We sell low-priced toys through toy shops and supermarkets, and our range has no crawling creature that moves by itself.
We want a small battery-powered robotic spider that scuttles across the floor, for children of four and up.

1. Switched on and set down, it runs forward by itself at 200 mm/s or more on a hard floor. It needs no remote control and no steering.
2. Its eight thin legs must be seen to step, and must carry it. It has fangs and large eyes.
3. It gets over a 15 mm step, such as a book or a carpet's edge.
4. With its legs in any position it stays within 200 mm wide, 190 mm long and 125 mm high.
5. It weighs no more than 50 g with cells.
6. Children will hold the legs while it runs and turn them by hand. Neither may damage the drive.
7. A foot should take a 15 N knock without a lasting bend.
8. It runs for half an hour on one set of cells that any supermarket sells. Parents change them with a household screwdriver.
9. It meets EN IEC 62115 for electric toys, including the rules on access to cells.
10. It is used indoors, on floors with dust and fluff.
11. It shows at least three colours that can't be scratched off.
12. We need 200,000 a year. This is a cheap product, and cost decides between otherwise equal answers.
13. We are a maker of small plastic toys, with some wire and strip work. Our moulds can carry two slides at most. Assembly is by hand with screwdrivers, small presses and soldering irons, and nobody adjusts or matches parts on single toys.

# The design

**What has to step**

The cheapest crawling toy is a vibrating motor on bent feet. It fails twice here: its legs only shiver, and it can't climb 15 mm. Eight legs on cranks would step well, but every leg then needs its own joints, and cost decides. I take a third way: four legs stand round a hub like a wheel without a rim, with one such rotor on each side of the body. One axle turns both, so one motor moves all eight legs.

The feet run on a circle of 110 mm. The axle stands about 39 mm high on two legs a side and 55 mm on one, so the body bobs, which suits a spider. A turn covers four chords of 78 mm, or 312 mm.

The motor's reaction would turn the body round the axle, so something must lean on the floor. A third wheel adds an axle and catches fluff. I use a springy nylon tail that slides on its bend, 65 mm or more behind the axle, and ends in a web-shaped fan. A torque of 16 mN m presses it down with up to 16 / 65 = 0.25 N. The cells sit behind the axle, to keep the tail down at rest.

**Cells, motor and gearing**

Two AAA cells would weigh about 23 g, nearly half the allowance. Three LR44 cells weigh 5.9 g and give 4.5 V. My mass budget is 36 g, but the pieces add up to an estimated 41 g, so I size the drive for 41 g.

Starting a step takes 0.041 x 9.81 x 39 = 16 mN m. The worst climb has the whole weight 55 mm from the foot and takes 22 mN m.

The motor is a bought flat can, 10 x 8 x 15 mm, with 17 ohm and 1.99 mN m/A. The cells add about 15 ohm, so it stalls at 4.5 / 32 = 141 mA. Less 20 mA of idling current, that gives 0.24 mN m. A worm train with an overall efficiency near 0.3 would leave about 16 mN m at 226:1, too little for the climb. I use a crown stage and three spur stages, 8:30, 8:34, 8:34 and 9:30, which make 226:1. At an assumed 0.62 they give 34 mN m on fresh cells and 26 at 1.2 V a cell. The crown stage lets the motor lie along the body while every other shaft lies across it.

The gears are moulded. The four small ones are nylon, which fills the thin walls round their bores more easily than acetal, and the output gear is acetal. The three clusters spin in grease on 1 mm steel pins.

**Children's hands**

Without a slipping joint, a 5 N push on a foot puts 5 x 55 = 275 mN m on the axle, and 275 / 6 = 46 N on the output gear's teeth. Those teeth are 3 mm wide in module 0.4, and they would strip. So the output gear runs free on the axle and drives through six sloping ribs, held in the grooves of a nylon dog by a coil spring. I expect it to slip at 25 to 30 mN m in grease, above the 22 of the climb, and at no more than 60 if it runs dry. That is 10 N at the teeth.

A nut on the axle could set the spring, but somebody would have to adjust it. Instead the axle has a shoulder for the dog and a groove for an E-ring, so two fixed faces set the spring's length.

The axle is headed from boron steel wire and hardened. It is 2.5 mm thick, with 2.2 mm ends. If a leg gives way at 5 N, 80 mm from the toy's middle, the end sees 5 x 71.5 = 358 N mm where the hub begins. With its flat the section has about 0.85 mm³, so the stress is 420 MPa, too much for soft steel.

**Legs from flat moulds**

Each leg runs outward and then bends along the axle's direction into a long foot with ridges on its inner side. Four of these in one moulding would need more slides than we have. Two opposite legs lie in one plane, so a mould parted in that plane forms them, with one slide for the middle. Each rotor is therefore two crossed pairs in nylon. The inner pair sits on the hub's 3.6 mm square, the outer pair lies in its slot, and one screw clamps both. A bonded cap hides the screw. The acetal hub is pressed on the axle's end, and flats on both ends keep the two rotors in step.

**Body**

Colour splits the body. The belly and the head with its fangs are red ABS, the back is blue ABS, and a silver ABS hood carries the three large eyes. The colour goes right through. The back's two flank windows need its mould's two slides, and show the red gear case behind them.

The gear case is two acetal halves that close round the wheels, motor and axle. The pins are pressed into the left half and have 0.12 mm of play in the right one, which takes up the scatter between two mouldings, so the halves close without fitting. The axle runs in moulded holes with 0.07 mm of play. Each hub's collar stands 0.3 mm from the case, which leaves little room for fluff.

The cells lie in a row across the belly between two stamped spring contacts. The door hooks in with two tongues and closes with one captive M2 screw. Plus and minus are moulded in the pocket's roof.

Three thin leads join contacts, slide switch and motor, with a 100 nF capacitor across the motor's tags. None crosses a moving joint. Forks on the cell box keep the motor's leads off the seam, and a loop in each lets the gearbox lift out for repair.

**Order of work**

The pinion goes on the motor, and the clutch on the axle. Both go into the left case half with the pins and gears, and two screws close the case. The belly takes contacts, nut, switch and tail, and the three leads are soldered to contacts and switch. Then the gearbox goes in, and two of the leads are soldered to its motor. The head, with its hood already bonded on, drops its neck into a notch. The back closes over everything, with three screws from below. Cells and door follow. The rotors come last.

**Check against the brief**

1. Speed: to be tested on fresh cells, missed by estimate on weak ones. About 62 rpm when walking gives 62 / 60 x 312 = 322 mm/s without slip. I expect 230 to 270 on fresh cells. At 1.2 V a cell it is about 42 rpm and 160 to 185 mm/s, a miss, so the motor and gearing must be chosen anew.
2. Stepping legs, fangs and large eyes: met, with eight, two and three. Carrying it: met, as the whole weight is 0.4 N and one leg bears about 2.4.
3. 15 mm step: to be tested, for torque and for the feet's grip. By estimate the climb takes 22 mN m, against 26 on spent cells and a clutch that slips at 25 or more.
4. Size: met. It is 179 mm wide, 110 mm high at most, and 168 mm long at the body's worst pitch, against 200, 125 and 190.
5. Mass: met by estimate, at 41 g of the 50 allowed, with the present legs.
6. Held or turned legs: the clutch's slip is to be tested. On fresh cells the motor can slip it. On weaker ones the motor may stall instead, and the cells limit its heat to 0.141² x 17 = 0.34 W, at which its temperature must be tested.
7. 15 N knock: missed. Just inside the knuckle the thigh is 2.6 x 3.1 mm, with a small crest on it. A force of 4 N, 49 mm away, gives 196 N mm on about 2.6 mm³, or 75 MPa, close to where dry nylon yields. I put the limit at 4 to 5 N dry, but at about 2.4 N in room air, where damp nylon yields near 45 MPa. Legs for 15 N would be about 1.8 times as thick and add nearly 20 g, which breaks the mass limit, and the axle would have to grow too. Both must grow all the same before release, with enough weight saved elsewhere to stay within 50 g, and the clutch and gearing must be worked out anew to suit.
8. Half an hour: to be tested. It uses 25 of the cells' 120 mAh at 50 mA, but button cells give less at that current. Changing cells with a screwdriver: met, with one cross-recessed screw. Supermarkets commonly sell LR44.
9. EN IEC 62115: missed as long as a cell put in the wrong way round can leak or burst, as told below. The screwed door, captive screw and polarity marks are there. The voltage mark it also asks for must be added. Approval is to be tested.
10. Dust and fluff: to be tested. The case is closed but has no seals.
11. Three colours: met, with red, blue and silver.
12. Cost: not costed. 200,000 a year: not shown. Prices, mould cavities and assembly times must be worked out.
13. Two slides at most, and no adjustment: met, with two slides for the back, one for each leg pair, and fixed faces for the spring. Assembly with our tools: missed, as the hood and hub caps are glued. They need press fits, unless the buyer allows glue.

One weak spot remains: only the marks stop cells from going in the wrong way round. With all three reversed the motor runs backwards, and its reaction lifts the tail. With one reversed, the other two charge it, and it can leak or burst. The two end contacts can't tell how the middle cell lies, so before release the pocket and door must be changed to give each cell its own pair, which stays open if that cell is reversed. Neither this change nor those under points 1, 7, 9 and 13 are in the model yet: it still has the two end contacts and the present motor, legs, axle, clutch and gearing.

design.py (build123d, millimetres) builds the pieces and their assembly, and ends with product, the parts list, where each made piece names the folder of its shop programs. Its other words: bodies: what moves as one, the first standing still; joins: how the copies of a body hold; joints: a tree, each at 0 in the pose drawn; holds_by: the pair that keeps a setting, or hand, or load; flexible: thin and springy; stops: copies that meet at the end of a range; couples: gears, screws, belts and cables; rolls: how it runs on the floor; cables: drawn only; order: each copy with the way it comes from, and how far; show: about six seconds of the product at work; along: threaded on before the wire is fixed; wobbles: wheels off centre; yearly: how many are made in a year; spec: the ratings, loads, sizes and flows of such a product; turn: leaves its place by turning; drives: what moves each axis. Part 1 of 2:

FILE: design.py
"""Skitter Bot spider: a toy that runs on two four-legged rotors and a sliding tail.

The body's pieces share one origin, the middle of the axle: x forward along the seam, y to the left, z up.
"""
import functools
import math
from bisect import bisect
from itertools import accumulate

from build123d import *


# ---------------------------------------------------------------- stance
BODY_PITCH = 17.25  # nose down, on the front feet and the tail
LEG_LEAN = BODY_PITCH + 31  # the lower front legs stand this far below the horizontal
AXLE_HEIGHT = 41.97
DRAFT = 1.0
RIB_DRAFT = 0.6
SHUT_OFF = 4.0  # the lean of notches and steps where a mould's halves shut on each other

# ---------------------------------------------------------------- legs: radius, y, thickness, width
THIGH = [(5, 20.4, 2.7, 4.8), (10, 20.8, 2.9, 4.8), (15, 21.7, 3.2, 4.9), (20, 23.2, 3.7, 5.2), (25, 25.4, 3.8, 5.0), (30, 28.2, 3.3, 4.1),
         (34.5, 31.1, 2.6, 3.1), (37.4, 33.5, 2.6, 2.9)]
SHIN = [(38.3, 35.3, 2.7, 3.0), (38.3, 38, 2.8, 3.1), (38.9, 40.6, 3.0, 3.3), (40.6, 43, 3.0, 3.4), (43.5, 45.1, 2.7, 3.4), (46.4, 47, 2.5, 3.2),
        (49.3, 48.9, 2.0, 2.7)]
FOOT = [(48.9, 47.2, 1.1, 2.1), (49.1, 48, 1.9, 3.4), (50.2, 52, 2.0, 3.8), (51.1, 56, 2.2, 4.4), (52, 61, 2.5, 4.7), (52.9, 66, 2.3, 4.3),
        (53.6, 71, 1.9, 3.5), (54, 75, 1.7, 3.3), (54.2, 80, 1.8, 4.0), (54.1, 84.5, 1.7, 3.8), (53.9, 87.2, 1.4, 2.4), (53.8, 88.1, 0.7, 1.1)]
KNEE_AT, KNEE_D, KNEE_WIDTH = (38.3, 34.3), 5.0, 5.2
DIMPLE_D, DIMPLE_DEPTH = 2.2, 0.7
ANKLE_AT, ANKLE_D, ANKLE_WIDTH = (48.6, 51.5), 2.8, 3.0
SINEW = [(45.9, 46.9, 1.6, 1.7), (48.4, 50.6, 2.1, 1.9), (50.6, 56.8, 1.3, 1.5)]
THIGH_CREST = [(24, 26.1, 0.8, 1.0), (29, 29.3, 1.4, 1.6), (34, 32.3, 1.4, 1.5), (37, 34.1, 1.2, 1.4)]
THIGH_PAD = (17.5, 22.6, 2.0, 2.4)  # the ejector's pad: radius, y, diameter, height
GRIP_R = 53.9
GRIPS = [(76.5, 1.6, 2.2), (78.5, 2.2, 2.8), (80.5, 2.7, 3.1), (82.5, 2.3, 3.0), (84.5, 1.7, 2.6)]  # y, height, width
GRIP_LENGTH = 2.8
STAGGER = 1.3  # the outer pair stands this much further out, and the inner pair further in
ROOT_STEP = 0.6  # and its thighs start this much further out

# ---------------------------------------------------------------- hubs, along y
COLLAR_D, COLLAR_Y = 7.5, 16.1
DISC_D, DISC_Y, RING_Y = 13.6, 18.0, 21.6
RING_D, CAP_Y = 11.8, 22.5
CAP_D, CAP_FACE_Y = 9.2, 23.1
PIP_D, PIP_FACE_Y = 2.6, 23.6
LUG_WIDTH, LUG_R, LUG_Y = 4.2, (4.1, 5.7), 22.1  # the cap's two lugs lie in the ring's notches
BAR_Y, BAR_WIDTH, BAR_BOSS_D = 19.6, 5.0, 7.2  # the crossing of the two leg pairs
SQUARE, SLEEVE_D, SLEEVE_Y = 3.6, 5.2, 8.5  # the hub's driving square, and its sleeve inside the turret
HUB_SCREW_Y, SPIGOT_D = 21.0, 5.2  # the seat of the screw under the cap, and the cap's spigot round its head
PLAY, GRIP_FIT = 0.1, 0.1  # clearance, and the interference of pressed mouldings

# ---------------------------------------------------------------- abdomen: x, half width, bottom, top, widest line, fullness
WALL, ARMOUR, BEVEL = 1.0, 0.75, 25
BACK = [(-44.6, 1.3, -4, 0.6, -2.4, 2.2), (-43.5, 2.5, -5, 2, -2.3, 2.2), (-41, 4.3, -6, 4.3, -2, 2.2), (-37, 6.4, -6, 7.6, -1.6, 2.2),
        (-32, 8.7, -6, 11.2, -1, 2.2), (-26, 11.1, -6, 14.4, -0.5, 2.2), (-19, 13.2, -6, 16.9, -0.5, 2.2), (-11, 14.4, -6, 18.5, -0.5, 2.25),
        (-3, 14.8, -6, 19.4, 0, 2.3), (3, 14.5, -6, 19.3, 0.2, 2.3), (8, 13.4, -5, 18.1, 1, 2.3), (12, 11.9, -4, 16, 2.2, 2.3),
        (15.5, 10, -3, 12.8, 3, 2.3), (19.5, 8, -3, 10.8, 3, 2.3)]
BELLY_WALL = 1.25
BELLY = [(-44.2, 1.3, -2.4, 2, 0, 2.2), (-43, 2.7, -2.7, 3, 0, 2.2), (-41, 4.3, -3, 4, 0.2, 2.2), (-37, 6.5, -3.7, 5, 0.7, 2.3),
         (-32, 8.9, -4.9, 6, 1.6, 2.5), (-26, 11.5, -7, 7, 2, 2.8), (-19, 13.7, -9.7, 7, 2, 3), (-11, 15, -10.8, 7, 2.4, 3),
         (-3, 15.5, -10.6, 8, 3.6, 2.9), (3, 15.4, -9.4, 8, 3.8, 2.7), (8, 14.6, -7.1, 8, 4, 2.5), (12, 13.2, -4.9, 9, 5, 2.5),
         (15.5, 11.4, -3.3, 9, 5.3, 2.5), (19.5, 9.2, -2, 9, 5.3, 2.4)]
SEAM = [(-44, -1), (-37, -0.3), (-29, 0.9), (-20, 0.9), (-12, 0.7), (-6, 1.8), (0, 2.8), (3.2, 2.6), (5.3, 1.6), (7.3, 2.7), (9.2, 2.6),
        (12.8, 4), (16, 4.3), (18.5, 4.2)]
FRONT_X, FRONT_WALL = 18.5, 1.2
STRIPE = [(-44.9, 0.7), (-42.5, 1.7), (-39.5, 3.2), (-35, 5.1), (-31, 5.7), (-27.5, 4.6), (-24.8, 3.3), (-23.2, 3.4), (-16.8, 8.8), (-13, 9),
          (-8.5, 9.3), (-3.5, 6.6), (0.8, 5.3), (3.8, 5.4), (6, 6.9), (9, 7), (10.6, 5.8), (14.5, 4.3), (17, 4), (19.2, 4.2)]  # x, y
SPINE = [(-39.6, 0.4), (-37, 2.5), (-33.5, 3.5), (-30.5, 2.4), (-26.5, 1.4), (-22.5, 1.9), (-19.6, 3.7), (-16.5, 1.8), (-13.1, 0.5)]
SPINE_STUDS = [(-20.2, 17.1, 3.2), (-31.2, 12.3, 3), (-35.4, 9.7, 2.4)]  # x, z, diameter
BUMP_AT, BUMP_D, BUMP_TILT = (-12.5, 6.2, 18.3), 6.2, (-19, -11)
STREAK = [(-9.6, 5.6, 0.8, 1), (-8, 5.2, 1.5, 1.5), (-5, 4.2, 0.6, 0.9)]
STREAK_Z = 17.6
WINDOW = [(-20.7, 9.4), (-14.6, 8.8), (-9.8, 9.4), (-5.6, 11), (-2.2, 13.2), (0, 14.8), (7.2, 10.8), (6.7, 9.3), (4.6, 9), (-3.5, 7.2),
          (-9.3, 5.9), (-14, 6), (-19.4, 7.9)]  # x, z
WING = [(-33, 5.8), (-27, 7.4), (-20.6, 8.7), (-14.5, 8.1), (-9.6, 8.7), (-5.2, 10.4), (-0.9, 13.5), (-0.6, 15.6), (-4.6, 16), (-7, 14),
        (-14.6, 12), (-21.8, 13), (-27.8, 9.2), (-33, 7.2)]
WING_RISE, WING_FLARES = 0.3, (0.1, 0.1, 0.3, 0.8, 1.5, 1.6, 1)  # the flare at each of BACK[3:10]
KEEL_X = (-3, 3, 8, 12, 15)
FLANK_RIDGE = [(0.4, 15.8, -0.1), (2, 15.6, 0.4), (6, 14.9, 0.4), (10.2, 13.3, 0.3), (13.4, 11.6, -0.1)]  # x, z, rise
CREASES = [[(-7.6, 14.6, 0.1), (-6.4, 15.7, 0.35), (-4.6, 17.1, 0.35), (-2.8, 18, 0.25), (-1.2, 18.4, -0.1)],
           [(9.4, 7.6, -0.1), (10.8, 7.2, 0.2), (13.2, 6.9, 0.2), (14.8, 6.9, -0.1)]]  # x, z, depth
STUD_BAND = [(-39, -4), (-36, 3.2), (-32.6, 6.9), (-26.6, 8), (-20, 8.6), (-14, 6.6), (-9, 6.4), (-6.5, -4)]
FLANK_STUDS = [(-27.3, 10, 4.6, 23), (-21, 12.2, 4.2, 16), (-15, 13.6, 3.4, 9)]  # x, y, z, turn
FLANK_STUD_D = 5.0
COLLAR_X, COLLAR_RISE = (15.4, 17.3), 1.25
BELLY_LOBES = [(1, 8.4), (7.6, 13.2), (12.6, 17.6)]  # from x, to x

# ---------------------------------------------------------------- head: the same rows; fangs and palps have their y in front
HEAD_X, HEAD_WALL = 18.7, 1.4
SKULL = [(18, 8.5, -1.2, 10.5, 0.6, 2.8), (21, 8.45, -2.2, 10.45, 0.3, 2.8), (24, 8.4, -2.8, 10.35, -0.3, 2.8), (27, 8.1, -3, 9.4, -1, 2.75),
         (29.5, 6.9, -2.9, 7.4, -1.2, 2.6), (31.2, 4.8, -2.6, 4.7, -1.3, 2.5), (32.1, 2.2, -2.3, 1.4, -1.5, 2.3)]
SKULL_ROOM = [(19, 7.2, -12, 9.1, -7, 4.4), (24, 7.1, -12, 8.9, -7, 4.4), (27, 6.4, -12, 7.6, -7, 4), (29, 5, -12, 5.2, -7, 3.6), (30.1, 2.8, -12, 1.6, -7, 3)]
FANG = [(7.7, 19.4, 1, -0.6, 1.5, 0.5, 2), (8.7, 21.2, 2.3, -2.1, 2.1, 0.3, 2), (9.2, 23.6, 2.9, -3, 2.1, -0.2, 2), (9.8, 26.6, 3.1, -4.2, 1.3, -1.3, 1.8),
        (10.9, 30.2, 3.1, -6.2, -0.8, -3.6, 1.5), (10.9, 33, 2.8, -6.9, -2.2, -4.6, 1.5), (10.5, 36, 2.5, -7.5, -3.2, -5.3, 1.5),
        (9.8, 40, 2, -7.8, -4.4, -6.1, 1.55), (8.7, 43, 2, -7.9, -5.2, -6.5, 1.7), (6.9, 45.3, 1.6, -7.5, -5.6, -6.5, 2), (6.2, 46.4, 0.6, -6.9, -6.1, -6.5, 2)]
SHEATH_X, SHEATH = (26.2, 37), 0.3  # the armour plate round the middle of each fang
FANG_CREST = [(26.8, 10.6, 1, 1), (29, 11.4, 0.1, 1.1), (31.2, 11.7, -1.3, 1.1), (36, 10.9, -3.2, 1), (40, 10, -4.5, 0.9), (43.4, 8.6, -5.5, 0.7)]  # x, y, z, diameter
FANG_ROOM = ((22.2, 25.8), (8.2, 10.4), (-6, -0.2))  # cored out of each fang's root
PALP = [(2.6, 30.3, 1.4, -2.6, 0.6, -1.25, 2), (2.2, 31.5, 2.8, -4.5, 1.7, -1.4, 2), (2.2, 33.2, 2.8, -6.2, 0.5, -3, 2), (2.3, 34.8, 2.1, -7.3, -2.2, -5.2, 2),
        (2.4, 36, 1.2, -7.6, -5.2, -6.7, 2), (2.4, 36.6, 0.5, -7.7, -6.8, -7.3, 2)]
TONGUE = [(31, 1.2, -2.8, 1.9, -1.3, 2), (32.2, 1.3, -4, 1.3, -1.8, 2), (33.4, 1.2, -5.2, -0.2, -3.2, 2), (34.8, 0.7, -5.9, -3.6, -5.2, 2)]
SMALL_EYES = [((27.3, 3.8, 7.4), 2.8), ((29.9, 2.1, 4.5), 3.2)]  # centre and diameter of each ball
NECK_WIDTH, NECK_Z, NECK_PLAY, FLANGE = 8.0, (0.6, 7.8), 0.08, 1.2
HOOD = [(18.7, 9.4, -4, 11.4, 0.5, 2.8), (19.8, 9.9, -4, 11.9, 0.5, 2.8), (21.4, 10.1, -4, 12.1, 0.5, 2.8), (23.5, 9.6, -4, 11.5, 0.5, 2.8), (27, 8.9, -4, 10.4, 0.5, 2.75)]
HOOD_WIDEST_X, HOOD_EDGE_Z, GLUE_GAP = 21.4, 2.3, 0.04
BELLY_GATE_Y, BELLY_GATE_WIDTH, HOOD_GATE_WIDTH = 5.6, 2.0, 1.6  # on the belly's front wall, and under the hood's left edge
GATE_ROOM = 0.6  # the head is relieved to stand this far from both gates, for their vestiges
BROW = [(26, 11), (25.4, 7.4), (24.2, 5.8), (23, 3.8), (22.9, 1.5)]  # the hood's front edge: x, y
EYES = [((28.4, 8.2, 5.7), 6.4, 4.0, 24, 22), ((27.8, 0, 10), 5.2, 3.1, 24, 0)]  # centre, rim, lens, upward and outward angle

# ---------------------------------------------------------------- tail: x, z, thickness, width
TAIL_X, TAIL_PLUG, TAIL_TOP_Z = -7.0, 4.0, -8.2  # its root
TAIL = [(-7, -13.4, 3.4, 3.4), (-7.7, -17.5, 2.7, 3), (-10, -23.7, 2.3, 2.8), (-14.2, -31.1, 2.1, 2.7), (-18.9, -38, 2, 2.6), (-23.2, -43.1, 1.9, 2.6),
        (-29, -48.1, 1.9, 2.6), (-35.3, -52, 1.9, 2.8), (-45.2, -56.5, 2, 3.4), (-55.5, -60.1, 1.9, 4.4), (-62.6, -61.8, 1.3, 4.8)]
FAN_LINE = [(-45.2, -56.5), (-55.5, -60.1), (-62.6, -61.8), (-69.9, -63), (-79.3, -63.8), (-91.5, -64.1)]
RAYS = [[(-52, 0), (-70, 0), (-91.5, 0)], [(-54, 0.8), (-70, 2.9), (-87.5, 6.7)], [(-48, 0.9), (-63, 3.6), (-76.8, 7.5)]]  # x, y
RAY_D = (1.75, 1.6, 1.5)
THREADS = [[(-86, 0), (-83.2, 2.9), (-83.6, 5.8)], [(-76.5, 0), (-75, 2), (-75.6, 4.1)], [(-75.2, 4), (-73, 5.1), (-73, 6.4)]]
THREAD_D = 1.05

# ---------------------------------------------------------------- gear train, 226:1; "depth" runs from the middle toward the right
PRESSURE_ANGLE, SHIFT, BACKLASH = 20, 0.4, 0.06
PINION_DEDENDUM, ROOT_FILLET, ROOT_LEAN = 1.25, 0.38, 10  # a pinion's gaps: depth and corner radius in modules, and the lean of their sides
STAGES = [(8, 30), (8, 34), (8, 34), (9, 30)]  # pinion and wheel, from the motor on
MODULES = (0.3, 0.3, 0.3, 0.4)
STAGE_WAYS = (168.5, 86, 16)  # from each wheel's axis to its pinion's
RATIOS = [wheel / pinion for pinion, wheel in STAGES]
CENTRES = [(0.0, 0.0)]  # x, z of the crown, the second and third clusters and the axle
for stage_teeth, stage_module, stage_way in zip(STAGES[:0:-1], MODULES[::-1], STAGE_WAYS[::-1]):
    CENTRES.insert(0, tuple(c + stage_module * sum(stage_teeth) / 2 * f(math.radians(stage_way)) for c, f in zip(CENTRES[0], (math.cos, math.sin))))
CLUSTERS = [(-2.7, -1.7, 2.3), (-0.5, 0.6, 3.8), (0.9, 2.7, 6.7)]  # depth of the back, of the wheel's face and of the pinion's end
CROWN_R, CROWN_TIP = (4.25, 5.1), -1.0
END_PLAY = [(0.08, 0.15), (0.1, 0.1), (0.1, 0.1)]  # left and right of each cluster; tooth thrust holds the crown to the left
# With the play taken up along the tooth force and the centres 0.09 too far apart, every spur mesh keeps a contact ratio over 1.
PIN_D, PIN_LENGTH, PIN_BORE, PIN_BOSS_D = 1.0, 14, 1.05, 2.8
PIN_DEPTHS, PIN_FIT, PIN_PLAY = (-8, -7, -4.8), 0.02, 0.12  # pressed home 5 mm deep in the left case; the play in the right one takes up the halves' scatter
PINION_LENGTH, PINION_BORE = 2.0, 0.95
WELL_R, WELL_D, WELL_DEPTHS, WELL_DRAFT = 2.2, 1.0, (0.35, 0.35, 0.45), 30  # a well in each cluster's back keeps the gate's vestige under that thrust face

# ---------------------------------------------------------------- axle and slip clutch
AXLE_D, AXLE_LENGTH, AXLE_BORE, AXLE_CHAMFER = 2.5, 29.6, 2.57, 0.25
END_D, END_FLAT = 2.2, 0.8  # the flats of both ends lie in one plane, this far from the axis, and put the rotors in step
# Diamond knurls, 2.3 across, hold the hubs and pass freely through every other bore; they are rolled, and drawn smooth
KNURLS = [(AXLE_CHAMFER - AXLE_LENGTH / 2, -SLEEVE_Y - 0.3), (SLEEVE_Y + 0.3, AXLE_LENGTH / 2 - AXLE_CHAMFER)]
GEAR_DEPTH, GEAR_WIDTH, GEAR_WEB, GEAR_HUB_D, GEAR_HUB = 3.5, 3.0, 1.1, 4.3, 2.0
DOG_D, DOG_THICK, DOG_SQUARE, DOG_FIT = 8.2, 1.6, 2.7, 0.04
DOG_DEPTH = GEAR_DEPTH + GEAR_WEB
SHOULDER_D, SHOULDER_THICK, SHOULDER_DEPTH = 4.6, 0.6, DOG_DEPTH + DOG_THICK
# Six ribs with 30 degree flanks, under 8.4 N at their crests, slip at 25 to 30 mN m in grease: over the 22 of the highest step, and under
# the stall on fresh cells. Dry, they slip at 60 mN m at most, which bends the output gear's teeth with 37 MPa.
DOG_TOOTH = (2.0, 0.6, 0.4)  # foot, top, height
SPRING_WIRE, SPRING_D, SPRING_COILS, SPRING_FITTED, SPRING_FREE = 0.5, 4.0, 6, 6.5, 9.5
SEAT_D, SEAT_THICK, SPRING_DEPTH = 4.6, 0.9, GEAR_DEPTH - GEAR_HUB - SPRING_FITTED
GROOVE_D, GROOVE_WIDTH, CLIP_D, CLIP_THICK = 2.0, 0.5, 5.0, 0.4  # E-ring JIS B 2805, size 2
CLIP_DEPTH = SPRING_DEPTH - SEAT_THICK - CLIP_THICK

# ---------------------------------------------------------------- motor (flat M20 can) and gear case
MOTOR_D, MOTOR_FLATS, MOTOR_LENGTH = 10, 8, 15
MOTOR_BOSS_D, MOTOR_BOSS, SHAFT_D, SHAFT_LENGTH = 3.6, 0.7, 1.0, 2.8
MOTOR_X, MOTOR_Z = CENTRES[0][0] - 6.05, CENTRES[0][1]  # its front face
TAG_Y, TAG_LENGTH = 2.8, 2.8
CRADLE_Y = 2.8  # the ribs round the can end bluntly here, beside its flats
CASE_WALL, GEAR_ROOM = 0.8, 0.3
CASE_FILLET = CASE_WALL / 2  # in the corners between walls; their outer edges take one wall more
MOTOR_GAP, MOTOR_END_GAP, MOTOR_CORNER = 0.12, 0.25, 0.55  # over the can's flats, behind it, and the radius between the two
DOME = [(-21.5, 6.7, -4, 15, 5, 2.8), (-15, 8.2, -5, 16.1, 4.4, 2.6), (-9, 11.2, -9, 16.8, 2.5, 2.6), (-3, 11.8, -9, 17.4, 2, 2.7), (3, 11.7, -9, 17.4, 2, 2.7),
        (5.6, 11.3, -8.6, 17.1, 2, 2.7), (7.8, 10.6, -8, 16.5, 2, 2.7), (10.2, 9, -7, 15.8, 2, 2.7), (12, 7.4, -6, 15.4, 2, 2.7)]
DOME_ROOMS = (3.3, 2.6, 2.5)  # the radii of the room under the dome round the axle and the third and second pins
WHEEL_ROOM_Y, DRUM_Y = {1: 0.9, -1: 3.2}, 6.9  # how far the wheels' room reaches into each half, and the output gear's into the right one
TURRET_D, TURRET_Y, BEARING_Y = 8.0, 15.8, (7.1, SLEEVE_Y - 0.2)
CASE_EARS, EAR_D, EAR_THICK = [(-8.7, 2.6), (14.1, 4.85)], 3.4, WHEEL_ROOM_Y[1] + CASE_WALL
CASE_PEGS, PEG_D, PEG_PLAY, PEG_BOSS_D = [(-6.2, 15.6), (5.6, 15.7)], 1.2, 0.15, 2.9

# ---------------------------------------------------------------- cells (LR44, IEC 60086), door, switch and screws
CELL_D, CELL_HEIGHT, CELL_COUNT = 11.6, 5.4, 3
CELL_X, CELL_Z, POCKET_R = -18.4, -2.5, 6.0
POCKET_Y, CONTACT_Y, BOX_Y = 8.3, 9.3, 10.4  # the pocket's ends stop the cells before a leaf is overbent
SCOOP_X, SCOOP_Z, SCOOP_WIDTH = -28.0, 0.4, 9.0  # a fingertip's way behind the middle cell
SIGN_LENGTH, SIGN_STROKE, SIGN_DEPTH = 3.0, 0.8, 0.25  # plus and minus in the pocket's roof, as EN IEC 62115 asks
SEAT_Z, EAR_Z, STEP_X = CELL_Z - POCKET_R, -3.4, -11.2
DOOR_SEAT = [(STEP_X, SEAT_Z), (-20.4, SEAT_Z), (-27.6, EAR_Z), (-46, EAR_Z)]
DOOR_THICK, DOOR_Y, DOOR_CORNER_X, DOOR_EAR_R = 1.8, 9.5, -25.4, 3.2
DOOR_GATE_X = -34.05  # a flat on the ear keeps the gate's vestige off the rim
DOOR_GAP, DOOR_RIM, DOOR_SWING = 0.2, 1.1, 12  # it lies sunk in a rim, and swings this far on its tongues before it draws out
TONGUE_Y, TONGUE_WIDTH, TONGUE_THICK, TONGUE_REACH = 6.1, 4.0, 1.4, 1.2
DOOR_SCREW_X, NUT_FLATS, NUT_THICK = -31.2, 4.0, 1.6
# The screw is captive, as EN IEC 62115 asks over button cells: it backs out 1.8 before its thread meets the keeper, and leaves the nut after 1.6.
DOOR_SCREW_D, DOOR_SCREW_LENGTH, WAIST_D, WAIST_LENGTH = 2.0, 6, 1.5, 4.0
NUT_Z = EAR_Z - DOOR_THICK + DOOR_SCREW_LENGTH - NUT_THICK
KEEPER_D, KEEPER_THICK = 3.6, 0.4
KEEPER_TOP = EAR_Z + KEEPER_THICK + PLAY
STRIP, CONTACT_WIDTH, CONTACT_SPAN = 0.2, 6.8, (-5.4, 5.1)  # heights from the cells' axis
TAB_WIDTH, TAB_TOP, TAB_HOLE, TAB_HOLE_IN = 2.4, 9.6, 1.0, 1.3
LEAF_WIDTH, LEAF_GAP, LEAF_ROOT, LEAF_LENGTH, LEAF_TIP = 2.6, 0.5, -4.0, 6.2, 0.7
LEAF_RADIUS, LEAF_BEND, TIP_BEND, LEAF_FREE = 1.0, 9, 28, 6.6  # each leaf follows 0.75, as three cells may be 1.2 short
BARB, BARB_AT, BARB_BITE = 0.35, -2.5, 0.1
SWITCH_AT, SWITCH_SIZE, SWITCH_TRAVEL = (-6.8, 7.7, -6.4), (3.7, 8.5, 3.5), 2.0  # SS-12D00
KNOB, KNOB_LENGTH, SWITCH_PITCH, SWITCH_PIN = 1.5, 5, 2.5, 3.0
SWITCH_TOP = SWITCH_AT[2] + SWITCH_SIZE[2]
LEAD_D, FORK_AT = 0.7, (-23.4, 7.4, 4.0)  # a fork on each side of the cell box keeps a motor lead off the seam
SCREW_D, SCREW_LENGTH, SHORT_SCREW_LENGTH = 1.7, 6, 5
PILOT_HOLE, SCREW_HOLE, HEAD_HOLE, BOSS_D = 1.35, 1.9, 3.6, 3.6
SHELL_SCREWS = [(14.3, 7.6, 2.4), (14.3, -7.6, 2.4), (-38.2, 0, -1.3)]  # the seats of their heads
SCREW_FLOOR, TIP_ROOM = 1.2, 0.55
SHELL_TABS = [(-5.2, 11.9, 13.3), (-15, 11.2, 12.4)]  # x, inner and outer y
CASE_REST_X, CASE_GUIDE_Z = -16.5, -5.0


# ================================================================ sculpted bodies
def eased(rows, lead, count):
    """Rows at even steps, on curves through the given ones that never overshoot them; the first `lead` columns set the steps."""
    steps = [math.dist(a[:lead], b[:lead]) for a, b in zip(rows, rows[1:])]
    rates = [[(v - u) / h for u, v in zip(a, b)] for a, b, h in zip(rows, rows[1:], steps)]
    slopes = [rates[0], *([2 * p * q / (p + q) if p * q > 0 else 0 for p, q in zip(a, b)] for a, b in zip(rates, rates[1:])), rates[-1]]
    out = []
    for i in range(count):
        s, k = i * sum(steps) / (count - 1), 0
        while k < len(steps) - 1 and s > steps[k]:
            s, k = s - steps[k], k + 1
        t, h = s / steps[k], steps[k]
        out.append([(1 + 2 * t) * (1 - t) ** 2 * a + t * (1 - t) ** 2 * h * p + t * t * (3 - 2 * t) * b + t * t * (t - 1) * h * q
                    for a, b, p, q in zip(rows[k], rows[k + 1], slopes[k], slopes[k + 1])])
    return out


def section(y, x, half, bottom, top, mid, fullness):
    """An oval across X, widest at mid, from where both halves lean in by the draft."""
    edges = []
    for high in (top - mid, bottom - mid):
        lean = min(math.tan(math.radians(1.5 * DRAFT)) * abs(high), 0.6 * half)
        turns = [k * math.pi / 200 for k in range(201)]
        rise = [math.sin(t) ** (2 / fullness) if 0 < k < 200 else 0 for k, t in enumerate(turns)]
        fine = [Vector(x, y + (half - lean * r) * math.copysign(abs(math.cos(t)) ** (2 / fullness), math.cos(t)), mid + high * r) for t, r in zip(turns, rise)]
        run = [0, *accumulate((b - a).length for a, b in zip(fine, fine[1:]))]
        spots = [(bisect(run, run[-1] * k / 10) - 1, run[-1] * k / 10) for k in range(1, 10)]
        points = [fine[0], *(fine[i] + (fine[i + 1] - fine[i]) * ((s - run[i]) / (run[i + 1] - run[i])) for i, s in spots), fine[-1]]
        ways = [Vector(0, -lean, way * high).normalized() * (run[-1] / 10) for way in (1, -1)]
        edges.append(Edge.make_spline(points, ways, parameters=list(range(11)), scale=False))
    return Wire(edges)


def body(rows, count=18):
    """A smooth solid along X through rows (x, half width, bottom, top, widest line, fullness), with y in front if it lies off the middle."""
    return Solid.make_loft([section(*row) for row in eased([(0, *r)[-7:] for r in rows], 5, count)])


def grown(rows, by):
    """The rows of a body that lies `by` outside the given one."""
    out = []
    for k, (x, half, bottom, top, mid, fullness) in enumerate(rows):
        a, b = rows[max(k - 1, 0)], rows[min(k + 1, len(rows) - 1)]
        side, under, over = (by * math.hypot(1, (b[i] - a[i]) / (b[0] - a[0])) for i in (1, 2, 3))
        out.append((x, half + side, bottom - under, top + over, mid, fullness))
    return out


def oval_loft(stations, fullness=2.0):
    """A loft through ovals; a station is a centre and two half axes."""
    turns = [2 * math.pi * (k + 0.5) / 8 for k in range(8)]
    shape = [[math.copysign(abs(v) ** (2 / fullness), v) for v in (math.cos(t), math.sin(t))] for t in turns]
    return Solid.make_loft([Wire([Edge.make_spline([at + a * u + b * v for u, v in shape], periodic=True, parameters=list(range(9)))]) for at, a, b in stations])


def limb(rows, plane=Plane.XY, count=14, fullness=2.0):
    """A limb along a curve in the plane, through rows (u, v, thickness in the plane, width across it)."""
    rows = eased(rows, 4, count)
    line = [plane.from_local_coords(Vector(*row[:2])) for row in rows]
    ways = [(line[min(k + 1, count - 1)] - line[max(k - 1, 0)]).normalized() for k in range(count)]
    return oval_loft([(at, plane.z_dir * (row[3] / 2), way.cross(plane.z_dir) * (row[2] / 2)) for at, way, row in zip(line, ways, rows)], fullness)


def level(line, x):
    """The height at x of a smooth line through points (x, z)."""
    fine = sorted(eased(line, 2, 200))
    k = min(max(bisect(fine, [x]), 1), len(fine) - 1)
    (x0, z0), (x1, z1) = fine[k - 1], fine[k]
    return z0 + (z1 - z0) * (x - x0) / (x1 - x0)


def row_at(rows, x):
    """A body's half width, bottom, top, widest line and fullness at x."""
    return [level([(row[0], row[i]) for row in rows], x) for i in range(1, 6)]


def relief(rows, plan, bevel):
    """A body over the middle of the back, as wide as plan (x, y) where it meets the rows' face, with its sides leaning out by the bevel."""
    wires = []
    for x, y in eased(plan, 2, 3 * len(plan)):
        half, _, top, mid, n = row_at(rows, x)
        z, further = (mid + (top - mid) * (1 - (v / half) ** n) ** (1 / n) for v in (y, y + 0.05))
        lean = min(math.atan2(z - further, 0.05) * (bevel > 0) + math.radians(bevel), math.radians(55))
        inward = min(1.2, 0.6 * y / abs(math.sin(lean)))
        outward = 2.6 if bevel > 0 else inward
        side = [(y - inward * math.sin(lean), z - inward * math.cos(lean)), (y + outward * math.sin(lean), z + outward * math.cos(lean))]
        side = [(side[0][0], side[0][1] - 2), *side, (side[1][0], top + 5)]
        wires.append(Wire.make_polygon([(x, v, w) for v, w in side] + [(x, -v, w) for v, w in side[::-1]]))
    return Solid.make_loft(wires)


def prism(points, plane, length, corner=0.0):
    """An outline on the plane, with round corners, drawn along the plane's normal."""
    with BuildPart() as part:
        with BuildSketch(plane) as outline:
            Polygon(*points, align=None)
            if corner:
                fillet(outline.vertices(), corner)
        extrude(amount=abs(length), dir=plane.z_dir * math.copysign(1, length))
    return part.part


def flank_plate(points, start, tip):
    """An outline (x, z) on the left flank from y = start outward: its blunt corners flow, and its pointed ones have the radius tip."""
    corners, bends = [Vector(p) for p in points], []
    for before, here, after in zip([corners[-1], *corners], corners, [*corners[1:], corners[0]]):
        coming, going = here - before, after - here
        turn = coming.get_angle(going)
        reach = 0.4 * min(coming.length, going.length) if turn < 50 else tip * math.tan(math.radians(turn / 2))
        bends.append((here - coming.normalized() * reach, here + going.normalized() * reach, coming))
    with BuildPart() as part:
        with BuildSketch(Plane.XZ.offset(-start)):
            with BuildLine():
                for (first, last, coming), following in zip(bends, bends[1:] + bends[:1]):
                    TangentArc(first, last, tangent=coming)
                    Line(last, following[0])
            make_face()
        extrude(amount=20 - start, dir=(0, 1, 0))
    return part.part


def block(x, y, z, corner=0.0, draft=DRAFT):
    """A block over the spans x and y that narrows by the draft from z[0] to z[1]."""
    with BuildPart() as part:
        for height, less in zip(z, (0, abs(z[1] - z[0]) * math.tan(math.radians(draft)))):
            with BuildSketch(Plane((sum(x) / 2, sum(y) / 2, height))) as outline:
                Rectangle(abs(x[1] - x[0]) - 2 * less, abs(y[1] - y[0]) - 2 * less)
                if corner:
                    fillet(outline.vertices(), corner - less)
        loft(ruled=True)
    return part.part


def post(start, way, d, length, draft=RIB_DRAFT):
    """A round post of diameter d at its start, which widens by the draft along its way."""
    plane = Plane(start, z_dir=way)
    if not draft:
        return Solid.make_cylinder(d / 2, length, plane)
    return Solid.make_cone(d / 2, d / 2 + length * math.tan(math.radians(draft)), length, plane)


def turned(profile, corner=0.0, corners=()):
    """A solid of revolution about Z through points (r, z); the points numbered in corners are rounded."""
    with BuildPart() as part:
        with BuildSketch(Plane.XZ) as outline:
            Polygon(*profile, align=None)
            if corners:
                fillet([v for v in outline.vertices() if any(math.dist((v.X, v.Y), profile[k]) < 1e-4 for k in corners)], corner)
        revolve(axis=Axis.Z)
    return Rot(0, 0, 50) * part.part


def bore(d, start, end, first=0.15, last=0.15):
    """A hole along Z with a lead-in at each open end."""
    r = d / 2
    mouth = [(r + first, start), (r, start + first)] if first else [(r, start)]
    return turned([(0, start), *mouth, *([(r, end - last), (r + last, end)] if last else [(r, end)]), (0, end)])


def band(rounds, grow):
    """A wire stretched anticlockwise round circles (centre, radius); a negative radius is a hollow corner."""
    runs, edges = [], []
    for (a, ra), (b, rb) in zip(rounds, rounds[1:] + rounds[:1]):
        out = (b - a).normalized().rotate(Axis.Z, -math.degrees(math.acos((ra - rb) / (b - a).length)))
        runs.append((a + out * (ra + grow), b + out * (rb + grow), b, rb + grow))
    for (start, end, centre, r), following in zip(runs, runs[1:] + runs[:1]):
        outside = (following[0] - end).normalized().rotate(Axis.Z, -90)
        edges += [Edge.make_line(start, end), Edge.make_three_point_arc(end, centre + outside * r, following[0])]
    return Wire(edges)


def around(centre, width):
    return centre - width / 2, centre + width / 2


def both_sides(shape):
    return [shape, shape.mirror(Plane.XZ)]


def beyond(line, way, reach=70):
    """All that lies above (way 1) or below (-1) a smooth line (x, z) that runs across the whole width."""
    points = [Vector(x, -reach, z) for x, z in line]
    first, last, out = points[0], points[-1], Vector(math.copysign(reach, line[-1][0] - line[0][0]), 0, 0)
    corners = [last, last + out, Vector(last.X + out.X, -reach, way * 2 * reach), Vector(first.X - out.X, -reach, way * 2 * reach), first - out, first]
    return Solid.extrude(Face(Wire([Edge.make_spline(points), *(Edge.make_line(a, b) for a, b in zip(corners, corners[1:]))])), (0, 2 * reach, 0))


def ahead(x, z, lean):
    """All that lies in front of a wall through (x, z) whose top leans forward by the angle."""
    return Pos(x, 0, z) * Rot(0, lean, 0) * Solid.make_box(60, 60, 60, Plane((0, -30, -30)))


ALONG_Y = Rot(-90, 0, 0)  # turns a piece's Z to the left
ACROSS = Rot(90, 0, 0)  # turns a piece's Z to the right


# ================================================================ legs and hubs
@functools.cache
def leg(stagger):
    """One leg in the XY plane, pointing along X: thigh, knuckle, shin, ankle and a foot with five grip ridges."""
    back = stagger - ROOT_STEP * (stagger > 0)
    thigh, crest, (pad,) = ([(r, y - back * (KNEE_AT[0] - r) / (KNEE_AT[0] - THIGH[0][0]), *rest) for r, y, *rest in rows] for rows in (THIGH, THIGH_CREST, [THIGH_PAD]))
    face, dish = KNEE_WIDTH / 2, KNEE_WIDTH / 2 - DIMPLE_DEPTH
    knuckle = [(0, dish + 0.45), (0.35, dish + 0.4), (0.65, dish), (DIMPLE_D / 2 - 0.2, dish), (DIMPLE_D / 2, face), (KNEE_D / 2 - 0.35, face - 0.25)]
    ball = [(0, ANKLE_WIDTH / 2), (ANKLE_D / 2 - 0.2, ANKLE_WIDTH / 2 - 0.15)]
    with BuildPart() as part:
        add(limb(thigh, fullness=2.3))
        add(limb(crest, count=7))
        add(post((*pad[:2], -pad[3]), (0, 0, 1), pad[2], pad[3] - 0.3, 2 * DRAFT))
        add(Pos(*KNEE_AT) * turned([*knuckle, (KNEE_D / 2, 0), *((r, -z) for r, z in knuckle[::-1])], 0.8, (5, 6, 7)))
        add(limb(SHIN, count=12, fullness=2.8))
        add(limb(FOOT, count=30, fullness=2.2))
        add(limb(SINEW, count=5))
        add(Pos(*ANKLE_AT) * turned([*ball, (ANKLE_D / 2, 0), *((r, -z) for r, z in ball[::-1])], 0.8, (1, 2, 3)))
        for y, height, width in GRIPS:
            ridge = [(0, 1, 1), (0.4, 0.85, 0.95), (0.75, 0.55, 0.75), (1, 0.2, 0.35)]
            add(oval_loft([(Vector(GRIP_R - height * h, y + 0.4 * h, 0), Vector(0, 0, width * w / 2), Vector(0, GRIP_LENGTH * t / 2, 0)) for h, t, w in ridge]))
    return Pos(0, stagger) * part.part


def square_hole(side, start, end):
    return ALONG_Y * block(around(0, side), around(0, side), (start, end), 0.4, 0)


def bar(length, grow):
    """The outline of the outer pair's middle, along X."""
    with BuildSketch() as outline:
        Rectangle(length, BAR_WIDTH + 2 * grow)
        Circle(BAR_BOSS_D / 2 + grow)
    return outline.sketch


def lugs(reach, grow):
    """The outline of the cap's two lugs, along X."""
    with BuildSketch() as outline:
        with PolarLocations((LUG_R[0] - grow + reach) / 2, 2):
            Rectangle(reach - LUG_R[0] + grow, LUG_WIDTH + 2 * grow)
    return outline.sketch


def make_inner_legs():
    """Two opposite legs on the hub's disc, which is slotted for the outer pair and clamped under it."""
    r = DISC_D / 2
    with BuildPart() as part:
        add(ALONG_Y * turned([(0, DISC_Y), (COLLAR_D / 2 - 0.3, DISC_Y), (r, DISC_Y + 0.1), (r, RING_Y), (0, RING_Y)], 0.5, (2, 3)))
        root = leg(-STAGGER) - post((0, RING_Y - 0.1, 0), (0, 1, 0), RING_D + 0.6, 2, 0)
        add([root, root.mirror(Plane.YZ)])
        with BuildPart(mode=Mode.SUBTRACT) as slot:
            with BuildSketch(Plane.XZ.offset(-BAR_Y)):
                add(bar(DISC_D + 2, PLAY), rotation=90)
            extrude(amount=-4)
            fillet(slot.faces().sort_by(Axis.Y)[0].edges(), 0.3)
        add(square_hole(SQUARE + PLAY / 2, DISC_Y - 1, RING_Y), mode=Mode.SUBTRACT)
    return part.part


def make_outer_legs():
    """Two opposite legs under a notched ring; they cross the inner pair, and one screw holds both on the hub."""
    with BuildPart() as part:
        with BuildSketch(Plane.XZ.offset(-BAR_Y)):
            add(bar(RING_D - 1.2, 0))
        extrude(amount=BAR_Y - RING_Y - 0.3)
        chamfer(part.faces().sort_by(Axis.Y)[0].edges(), 0.3)
        add(ALONG_Y * turned([(0, RING_Y), (RING_D / 2, RING_Y), (RING_D / 2, CAP_Y), (0, CAP_Y)], 0.25, (2,)))
        add([leg(STAGGER), leg(STAGGER).mirror(Plane.YZ)])
        with BuildSketch(Plane.XZ.offset(-LUG_Y)):
            add(lugs(RING_D / 2 + 0.05, PLAY))
            Circle(RING_D / 2 + 0.04, mode=Mode.INTERSECT)
        extrude(amount=-2, mode=Mode.SUBTRACT)
        add(ALONG_Y * bore(SPIGOT_D + PLAY, HUB_SCREW_Y, CAP_Y, 0, 0.2), mode=Mode.SUBTRACT)
        add(ALONG_Y * bore(SCREW_HOLE, BAR_Y, HUB_SCREW_Y, 0, 0.15), mode=Mode.SUBTRACT)
    return part.part


def make_hub_cap():
    """It covers the hub's screw: it is bonded on the outer pair's ring, with its spigot round the head and its lugs in the notches."""
    with BuildPart() as part:
        with BuildSketch(Plane.XY.offset(CAP_Y)):
            Circle(CAP_D / 2)
            add(lugs(LUG_R[1], 0))
            Circle(LUG_R[1] - 0.05, mode=Mode.INTERSECT)
        extrude(amount=CAP_FACE_Y - CAP_Y)
        chamfer(part.faces().sort_by(Axis.Z)[-1].edges(), 0.15)
        with BuildSketch(Plane.XY.offset(CAP_Y)):
            add(lugs(LUG_R[1], 0))
            Circle(LUG_R[1] - 0.05, mode=Mode.INTERSECT)
        extrude(amount=LUG_Y + 0.05 - CAP_Y)
        add(turned([(0, CAP_Y), (PIP_D / 2, CAP_Y), (PIP_D / 2, PIP_FACE_Y), (0, PIP_FACE_Y)], 0.4, (2,)))
        r, end = SPIGOT_D / 2, HUB_SCREW_Y + PLAY
        add(turned([(HEAD_HOLE / 2 - 0.05, end), (r - 0.2, end), (r, end + 0.3), (r, CAP_Y), (HEAD_HOLE / 2 - 0.05, CAP_Y)]))
    return part.part


def make_hub():
    """The dark collar. Its sleeve is pressed on the axle's end until that bottoms; its square drives the inner leg pair and takes the screw."""
    top = BAR_Y - PLAY / 2
    with BuildPart() as part:
        add(turned([(0, SLEEVE_Y), (SLEEVE_D / 2 - 0.58, SLEEVE_Y), (SLEEVE_D / 2 - 0.08, SLEEVE_Y + 0.5), (SLEEVE_D / 2, COLLAR_Y), (COLLAR_D / 2, COLLAR_Y),
                    (COLLAR_D / 2 - 0.03, DISC_Y), (0, DISC_Y)], 0.2, (3, 5)))
        with BuildSketch(Plane.XY.offset(DISC_Y)):
            RectangleRounded(SQUARE, SQUARE, 0.5)
        extrude(amount=top - DISC_Y)
        chamfer(part.faces().sort_by(Axis.Z)[-1].edges(), 0.25)
        with BuildSketch(Plane.XY.offset(SLEEVE_Y)):
            Circle((END_D - GRIP_FIT) / 2)
            with Locations((END_FLAT, 0)):
                Rectangle(END_D, END_D, align=(Align.MIN, Align.CENTER), mode=Mode.SUBTRACT)
        extrude(amount=AXLE_LENGTH / 2 - SLEEVE_Y, mode=Mode.SUBTRACT)
        chamfer(part.faces().sort_by(Axis.Z)[0].inner_wires()[0].edges(), 0.3)
        add(bore(PILOT_HOLE, HUB_SCREW_Y - SHORT_SCREW_LENGTH - TIP_ROOM, top, 0, 0.2), mode=Mode.SUBTRACT)
    return part.part


# ================================================================ back shell
def collar(rise):
    """The rounded band at the neck."""
    start, end = COLLAR_X
    return body([(x, *row_at(grown(BACK[-3:], by), x)) for x, by in ((start - 0.5, rise - 0.8), (start + 0.3, rise), (end - 0.3, rise), (end + 0.5, rise - 0.8))], 12)


def flank_line(rows, way, half_width, half_height):
    """A soft rib (way 1) or groove (-1) on the armour through rows (x, z, height)."""
    spots = []
    for x, z, height in eased(rows, 2, 10):
        def at(u, v):
            half, _, top, mid, n = row_at(grown(BACK, ARMOUR), u)
            return Vector(u, half * (1 - ((v - mid) / (top - mid)) ** n) ** (1 / n), v)
        out = (at(x, z + 0.05) - at(x, z)).cross(at(x + 0.05, z) - at(x, z)).normalized()
        spots.append((at(x, z) + out * way * (height - half_height), out))
    ways = [spots[min(k + 1, len(spots) - 1)][0] - spots[max(k - 1, 0)][0] for k in range(len(spots))]
    return oval_loft([(at, along.cross(out).normalized() * half_width, out * half_height) for (at, out), along in zip(spots, ways)])


@functools.cache
def back_skin():
    """The back as one solid: armour plates round a sunk stripe, with wings over the two windows."""
    base, armour = body(BACK), body(grown(BACK, ARMOUR))
    wing = body([(x, half + flare, *rest) for (x, half, *rest), flare in zip(grown(BACK, ARMOUR + WING_RISE)[3:], WING_FLARES)], 12)
    with BuildPart() as part:
        add(armour)
        for crease in CREASES:
            add(both_sides(flank_line(crease, -1, 0.9, 0.6)), mode=Mode.SUBTRACT)
        add(both_sides(flank_plate(WING, 3, 0.3) & wing))
        add(both_sides(flank_line(FLANK_RIDGE, 1, 1.6, 1.1)))
        add(collar(COLLAR_RISE))
        add(relief(BACK, STRIPE, BEVEL) - base - relief(BACK, SPINE, -BEVEL), mode=Mode.SUBTRACT)
        add(collar(COLLAR_RISE - ARMOUR) & block((0, 30), (-6, 6), (0, 20), draft=0))
        add(both_sides(flank_plate(STUD_BAND, 4, 0.6) - base), mode=Mode.SUBTRACT)
        for x, z, d in SPINE_STUDS:
            slope = math.degrees(math.atan2(level([r[::3] for r in BACK], x + 1) - level([r[::3] for r in BACK], x - 1), 2))
            add(Pos(x, 0, z) * Rot(0, -slope, 0) * Pos(0, 0, -0.4 * d) * Rot(0, 90, 0) * Solid.make_sphere(0.7 * d) & block((x - 3, x + 3), (-3, 3), (z - 1.2, z + 4), draft=0))
        r = BUMP_D / 2
        add(both_sides(Pos(BUMP_AT) * Rot(*BUMP_TILT, 0) * turned([(0, -3.6), (r + 0.9, -3.6), (r - 0.7, 0), (0, 0.3)], 0.9, (2,))))
        add(limb([(x, level([r[::3] for r in BACK], x) - (0.5 if x == KEEL_X[0] else 0.2), 0.8, 0.8) for x in KEEL_X], Plane.XZ, 10))
        add(both_sides(limb(STREAK, Plane.XY.offset(STREAK_Z), 6)))
        r = FLANK_STUD_D / 2
        stud = turned([(0, -0.9), (r + 0.5, -0.9), (r - 0.3, 0.7), (r - 0.8, 0.7), (r - 1.1, 0.35), (r - 1.6, 1.1), (0, 1.3)], 0.25, (2, 3, 5))
        for x, y, z, turn in FLANK_STUDS:
            add(both_sides(Pos(x, y, z) * Rot(0, 0, turn) * Rot(-76, 0, 0) * stud))
        add(both_sides(flank_plate(WINDOW, 7, 0.3)), mode=Mode.SUBTRACT)
        add(ahead(FRONT_X, SEAM[-1][1], -DRAFT), mode=Mode.SUBTRACT)
    return part.part


def neck_slot(way):
    """The notch for the neck in the front wall of the back (way 1) or the belly (-1)."""
    end = NECK_Z[way > 0] + PLAY * (way > 0)
    depth = 7
    flare = depth * math.tan(math.radians(SHUT_OFF))
    return block((FRONT_X - 3, FRONT_X + 0.5 + flare), around(0, NECK_WIDTH + 2 * (NECK_PLAY + flare)), (end - way * depth, end), draft=SHUT_OFF)


def boss_top(seat):
    """The height at which the belly's and the back's bosses meet."""
    return max(seat[2] + SCREW_FLOOR, round(level(SEAM, seat[0]), 1) + 0.4)


@functools.cache
def back_room():
    """What the core forms: the room under the back, less its bosses and the ribs that hold the gear case and the door's nut down."""
    with BuildPart() as part:
        add(body(grown(BACK[2:], -WALL)) - ahead(FRONT_X - FRONT_WALL, SEAM[-1][1], -DRAFT))
        add(beyond(SEAM, -1))
        for seat in SHELL_SCREWS:
            foot = (*seat[:2], boss_top(seat))
            add(post(foot, (0, 0, 1), BOSS_D, 14), mode=Mode.SUBTRACT)
            add(Pos(*seat[:2]) * bore(PILOT_HOLE, foot[2], seat[2] + SCREW_LENGTH + TIP_ROOM, 0.25, 0))
        add(block(around(CASE_REST_X, 1.25), (-2.5, 2.5), (20, case_height(1) + 0.05), draft=RIB_DRAFT), mode=Mode.SUBTRACT)
        add(block(around(DOOR_SCREW_X, 1.4), around(0, 2.6), (14, NUT_Z + NUT_THICK + 0.5), draft=RIB_DRAFT), mode=Mode.SUBTRACT)
        add(both_sides(block(around(0, TURRET_D + 0.4), (11, 17), (-2, TURRET_D / 2 + 0.12))))
        add(neck_slot(1))
    return part.part


def make_back():
    with BuildPart() as part:
        add(back_skin())
        add(back_room(), mode=Mode.SUBTRACT)
    return part.part

# ================================================================ belly and battery door
def under_seat(rise=0.0):
    """All that lies under the door's seat, or under a face that much above it."""
    (x0, z0), (x1, z1), (x2, z2), (x3, z3) = DOOR_SEAT
    shift = rise * math.tan(math.atan2(z2 - z1, x1 - x2) / 2)
    return prism([(x0 + 3, z0 + rise), (x1 + shift, z1 + rise), (x2 + shift, z2 + rise), (x3, z3 + rise), (x3, -20), (x0 + 3, -20)], Plane.XZ.offset(-20), 40)


def door_block(grow, z, rear=0.0):
    """The door's outline, grown all round and lengthened at the rear; it narrows by the draft from z[0] to z[1]."""
    with BuildPart() as part:
        for height, less in zip(z, (0, abs(z[1] - z[0]) * math.tan(math.radians(DRAFT)))):
            corners = [((STEP_X - DOOR_GAP - 1, DOOR_Y - 1), 1), ((DOOR_CORNER_X + 1.8, DOOR_Y - 2.2), 2.2)]
            rounds = [*corners, ((DOOR_SCREW_X - rear, 0), DOOR_EAR_R), *(((x, -y), r) for (x, y), r in corners[::-1])]
            with BuildSketch(Plane.XY.offset(height)):
                add(Face(band([(Vector(c), r) for c, r in rounds], grow - less)))
        loft(ruled=True)
    return part.part


def scoop(wall):
    """The hollow behind the middle cell, or its outside."""
    side = [(SCOOP_X - wall - 0.1, -9), (SCOOP_X - wall, EAR_Z + 0.4 * wall), (CELL_X - POCKET_R - 0.6 - 0.5 * wall, SCOOP_Z + wall), (CELL_X, SCOOP_Z + wall), (CELL_X, -9)]
    return prism(side, Plane.XZ.offset(-10), 20) & block((SCOOP_X - wall - 0.3, CELL_X + 4), around(0, SCOOP_WIDTH + 2 * wall), (-10, 3), 2 + wall)


def vault(r, half_width, flare):
    """A round top over the cells on walls that open downward; its ends lean in by the draft."""
    with BuildPart() as part:
        with BuildSketch(Plane.XZ):
            with BuildLine():
                side = Vector(math.cos(math.radians(flare)), math.sin(math.radians(flare))) * r
                foot = side + Vector(math.tan(math.radians(flare)), -1) * 10
                ThreePointArc(side, (0, r), (-side.X, side.Y))
                Polyline(side, foot, (-foot.X, foot.Y), (-side.X, side.Y))
            make_face()
        extrude(amount=15, both=True)
        add(block((-12, 12), around(0, 2 * half_width + 0.25), (-12, 12), draft=RIB_DRAFT), mode=Mode.INTERSECT)
    return Pos(CELL_X, 0, CELL_Z) * part.part


@functools.cache
def belly_skin():
    """The belly as one solid, with the cell pocket and all else that is open from below."""
    x, y, z = SWITCH_AT
    with BuildPart() as part:
        add(body(BELLY))
        for start, end in BELLY_LOBES:
            lobe = []
            for at, swell in ((start, -0.4), ((start + end) / 2, 0.6), (end, -0.4)):
                half, bottom, top, mid, n = row_at(BELLY, at)
                lobe.append((at, half - 0.9 + swell / 2, bottom + 0.5 - swell, top - 1, mid, n + 0.45 + 0.7 * swell))
            add(body(lobe, 7))
        add(door_block(DOOR_GAP + DOOR_RIM + 0.1, (0, SEAT_Z - 3), DOOR_GAP) - under_seat(-DOOR_THICK))
        add(ahead(FRONT_X, SEAM[-1][1], DRAFT), mode=Mode.SUBTRACT)
        add(door_block(DOOR_GAP + 0.06, (SEAT_Z - 3.5, 0), DOOR_GAP) & under_seat(), mode=Mode.SUBTRACT)
        add(scoop(0), mode=Mode.SUBTRACT)
        with BuildSketch(Plane.XY.offset(CELL_Z)) as signs:
            with Locations((CELL_X, CELL_HEIGHT), (CELL_X, -CELL_HEIGHT)):
                Rectangle(SIGN_STROKE, SIGN_LENGTH)
            with Locations((CELL_X, CELL_HEIGHT)):
                Rectangle(SIGN_LENGTH, SIGN_STROKE)
        add(extrude(signs.sketch, POCKET_R + 1, mode=Mode.PRIVATE) & vault(POCKET_R + SIGN_DEPTH, POCKET_Y, RIB_DRAFT), mode=Mode.SUBTRACT)
        add(vault(POCKET_R, POCKET_Y, RIB_DRAFT), mode=Mode.SUBTRACT)
        add(block(around(CELL_X, CONTACT_WIDTH + 2 * (BARB - BARB_BITE) + 0.1), around(0, 2 * CONTACT_Y + 0.26), (SEAT_Z - 1, CELL_Z + CONTACT_SPAN[1]), draft=RIB_DRAFT), mode=Mode.SUBTRACT)
        add(both_sides(block(around(CELL_X, TAB_WIDTH + 0.5), (POCKET_Y - 0.2, CONTACT_Y + 0.02), (CELL_Z + 4, CELL_Z + 8), draft=0)), mode=Mode.SUBTRACT)
        add(both_sides(block((STEP_X - 1.5, STEP_X - 0.05), around(TONGUE_Y, TONGUE_WIDTH + 0.3), (SEAT_Z - 0.5, SEAT_Z + TONGUE_THICK + 0.2))), mode=Mode.SUBTRACT)
        add(post((DOOR_SCREW_X, 0, KEEPER_TOP), (0, 0, -1), KEEPER_D + 0.3, 3), mode=Mode.SUBTRACT)
        add(block(around(TAIL_X, TAIL_PLUG + 0.1), around(0, TAIL_PLUG + 0.1), (TAIL[0][1] - 0.6, TAIL_TOP_Z), 0.85), mode=Mode.SUBTRACT)
        add(block(around(x, 3.4), around(y, 6.2), (z - 6, z - 1.1), 1.2, 3), mode=Mode.SUBTRACT)
        for seat in SHELL_SCREWS:
            add(post(seat, (0, 0, -1), HEAD_HOLE, 10), mode=Mode.SUBTRACT)
    return part.part


@functools.cache
def belly_room():
    """What the core forms: the room in the belly, less the cell box, sockets, bosses and tabs, and all holes that are open from above."""
    x, y, z = SWITCH_AT
    long, wide, _ = SWITCH_SIZE
    with BuildPart() as part:
        add(body(grown(BELLY[2:], -BELLY_WALL)) - ahead(FRONT_X - FRONT_WALL, SEAM[-1][1], DRAFT))
        add(door_block(DOOR_GAP + DOOR_RIM + 0.3, (SEAT_Z - 4, 0), DOOR_GAP) & under_seat(SCREW_FLOOR), mode=Mode.SUBTRACT)
        add(beyond(SEAM, 1))
        add(vault(POCKET_R + 1, BOX_Y, RIB_DRAFT), mode=Mode.SUBTRACT)
        add(block(around(CASE_REST_X, 1.1), (-2.5, 2.5), (CELL_Z + POCKET_R, case_height(-1)), draft=RIB_DRAFT), mode=Mode.SUBTRACT)
        add(scoop(1), mode=Mode.SUBTRACT)
        for inner, way in ((EAR_THICK + PLAY, 1), (-DRUM_Y - CASE_WALL - PLAY, -1)):  # the gear case drops in between these two
            add(block((-2, 2), (inner, inner + way * 1.2), (-10.5, CASE_GUIDE_Z), draft=RIB_DRAFT), mode=Mode.SUBTRACT)
        fork_x, fork_y, fork_z = FORK_AT
        fork = block(around(fork_x, 1.2), around(fork_y, 3.2), (0, fork_z + 1.2), draft=RIB_DRAFT)
        add(both_sides(fork - block(around(fork_x, 2), around(fork_y, LEAD_D + 0.3), (fork_z + 1.3, fork_z - LEAD_D / 2 - 0.05), draft=3)), mode=Mode.SUBTRACT)
        add(block(around(TAIL_X, TAIL_PLUG + 2.2), around(0, TAIL_PLUG + 2.2), (-12, TAIL_TOP_Z + SCREW_FLOOR), 1.6), mode=Mode.SUBTRACT)
        add(block((x - long / 2 - 1.4, x + long / 2 + 1.1), (y - wide / 2 - 1.1, 15), (-12, z + 2.2)), mode=Mode.SUBTRACT)
        add(post((DOOR_SCREW_X, 0, NUT_Z + NUT_THICK + 0.2), (0, 0, -1), NUT_FLATS + 2.4, 4), mode=Mode.SUBTRACT)
        front, rear = SHELL_SCREWS[0], SHELL_SCREWS[-1]
        add(both_sides(block((front[0], FRONT_X), (front[1] - 1.5, 12), (-4, front[2] + SCREW_FLOOR - 0.2))), mode=Mode.SUBTRACT)
        add(block((-42, DOOR_SCREW_X), (-1.6, 1.6), (-4, rear[2] + 0.2)), mode=Mode.SUBTRACT)
        for seat in SHELL_SCREWS:
            add(post((*seat[:2], seat[2] + SCREW_FLOOR), (0, 0, -1), HEAD_HOLE + 1.8, 8), mode=Mode.SUBTRACT)
            add(post((*seat[:2], boss_top(seat)), (0, 0, -1), BOSS_D + 0.1, 3), mode=Mode.SUBTRACT)
            add(Pos(*seat[:2]) * bore(SCREW_HOLE, seat[2], boss_top(seat), 0, 0))
        for at, inner, outer in SHELL_TABS:
            seam = level(SEAM, at)
            tab = prism([(inner - 0.1, -9), (16, -9), (16, seam - 0.5), (outer, seam - 0.4), (outer - 0.3, seam + 1.6), (inner + 0.03, seam + 1.6)], Plane.YZ.offset(at - 1), 2)
            add(both_sides(tab & block(around(at, 1.2), (0, 20), (-9, 5), draft=RIB_DRAFT)), mode=Mode.SUBTRACT)
        add(both_sides(block((STEP_X - 0.2, STEP_X + TONGUE_REACH + 0.35), around(TONGUE_Y, TONGUE_WIDTH + 0.55), (0, SEAT_Z), draft=0.5)))
        add(block(around(x, long), around(y, wide - GRIP_FIT), (z + 3, z), draft=0))
        add(block(around(x, KNOB + 0.4), around(y, KNOB + SWITCH_TRAVEL + 0.4), (z, z - 1.1)))
        add(Pos(TAIL_X, 0) * bore(SCREW_HOLE, TAIL_TOP_Z, TAIL_TOP_Z + SCREW_FLOOR, 0, 0))
        add(Pos(DOOR_SCREW_X, 0) * bore(DOOR_SCREW_D + 0.4, KEEPER_TOP, NUT_Z, 0.3, 0))
        with BuildSketch(Plane.XY.offset(NUT_Z)):
            with Locations((DOOR_SCREW_X, 0)):
                RegularPolygon((NUT_FLATS - GRIP_FIT) / 2, 6, major_radius=False, rotation=30)
        extrude(amount=NUT_THICK + 0.4)
        r = TURRET_D / 2 + 0.08
        with BuildSketch(Plane.XZ.offset(-10.5)):
            Circle(r)
            Polygon((-r, 0), (r, 0), (r + 0.1, 5), (-r - 0.1, 5), align=None)
        saddle = extrude(amount=-6.5)
        add(saddle.mirror(Plane.XZ))
        add(neck_slot(-1))
    return part.part


def make_belly():
    with BuildPart() as part:
        add(belly_skin())
        add(belly_room(), mode=Mode.SUBTRACT)
    return part.part


def make_door():
    """The battery door: two tongues hook over the belly's sill, it swings up into its rim, and a screw holds its rear end."""
    front, low, high = STEP_X - DOOR_GAP, SEAT_Z - DOOR_THICK, SEAT_Z + TONGUE_THICK
    with BuildPart() as part:
        add(door_block(0.05, (EAR_Z + 0.5, low - 1)) & under_seat())
        add(under_seat(-DOOR_THICK), mode=Mode.SUBTRACT)
        add(block((DOOR_GATE_X - 2, DOOR_GATE_X), around(0, 2 * DOOR_EAR_R), (EAR_Z - DOOR_THICK - 1, EAR_Z + 1)), mode=Mode.SUBTRACT)
        add(Pos(front - 0.06, 0, SEAT_Z) * Rot(0, DOOR_SWING - 2, 0) * Solid.make_box(3, 30, 6, Plane((0, -15, -3))), mode=Mode.SUBTRACT)
        tip = STEP_X + TONGUE_REACH
        tongue = [(front - 3.4, SEAT_Z), (tip - 0.2, SEAT_Z), (tip, SEAT_Z + 0.2), (tip - 0.1, high - 0.5), (tip - 0.5, high), (front - 1, high)]
        add(both_sides(prism(tongue, Plane.XZ.offset(-TONGUE_Y - TONGUE_WIDTH / 2), TONGUE_WIDTH)))
        for k in range(3):
            add(block(around(front - 2.5 - 2 * k, 1), (-4, 4), (low, low - 0.3), 0.4, 20))
        add(Pos(DOOR_SCREW_X, 0) * bore(DOOR_SCREW_D + 0.2, EAR_Z - DOOR_THICK, EAR_Z, 0, 0), mode=Mode.SUBTRACT)
    return part.part
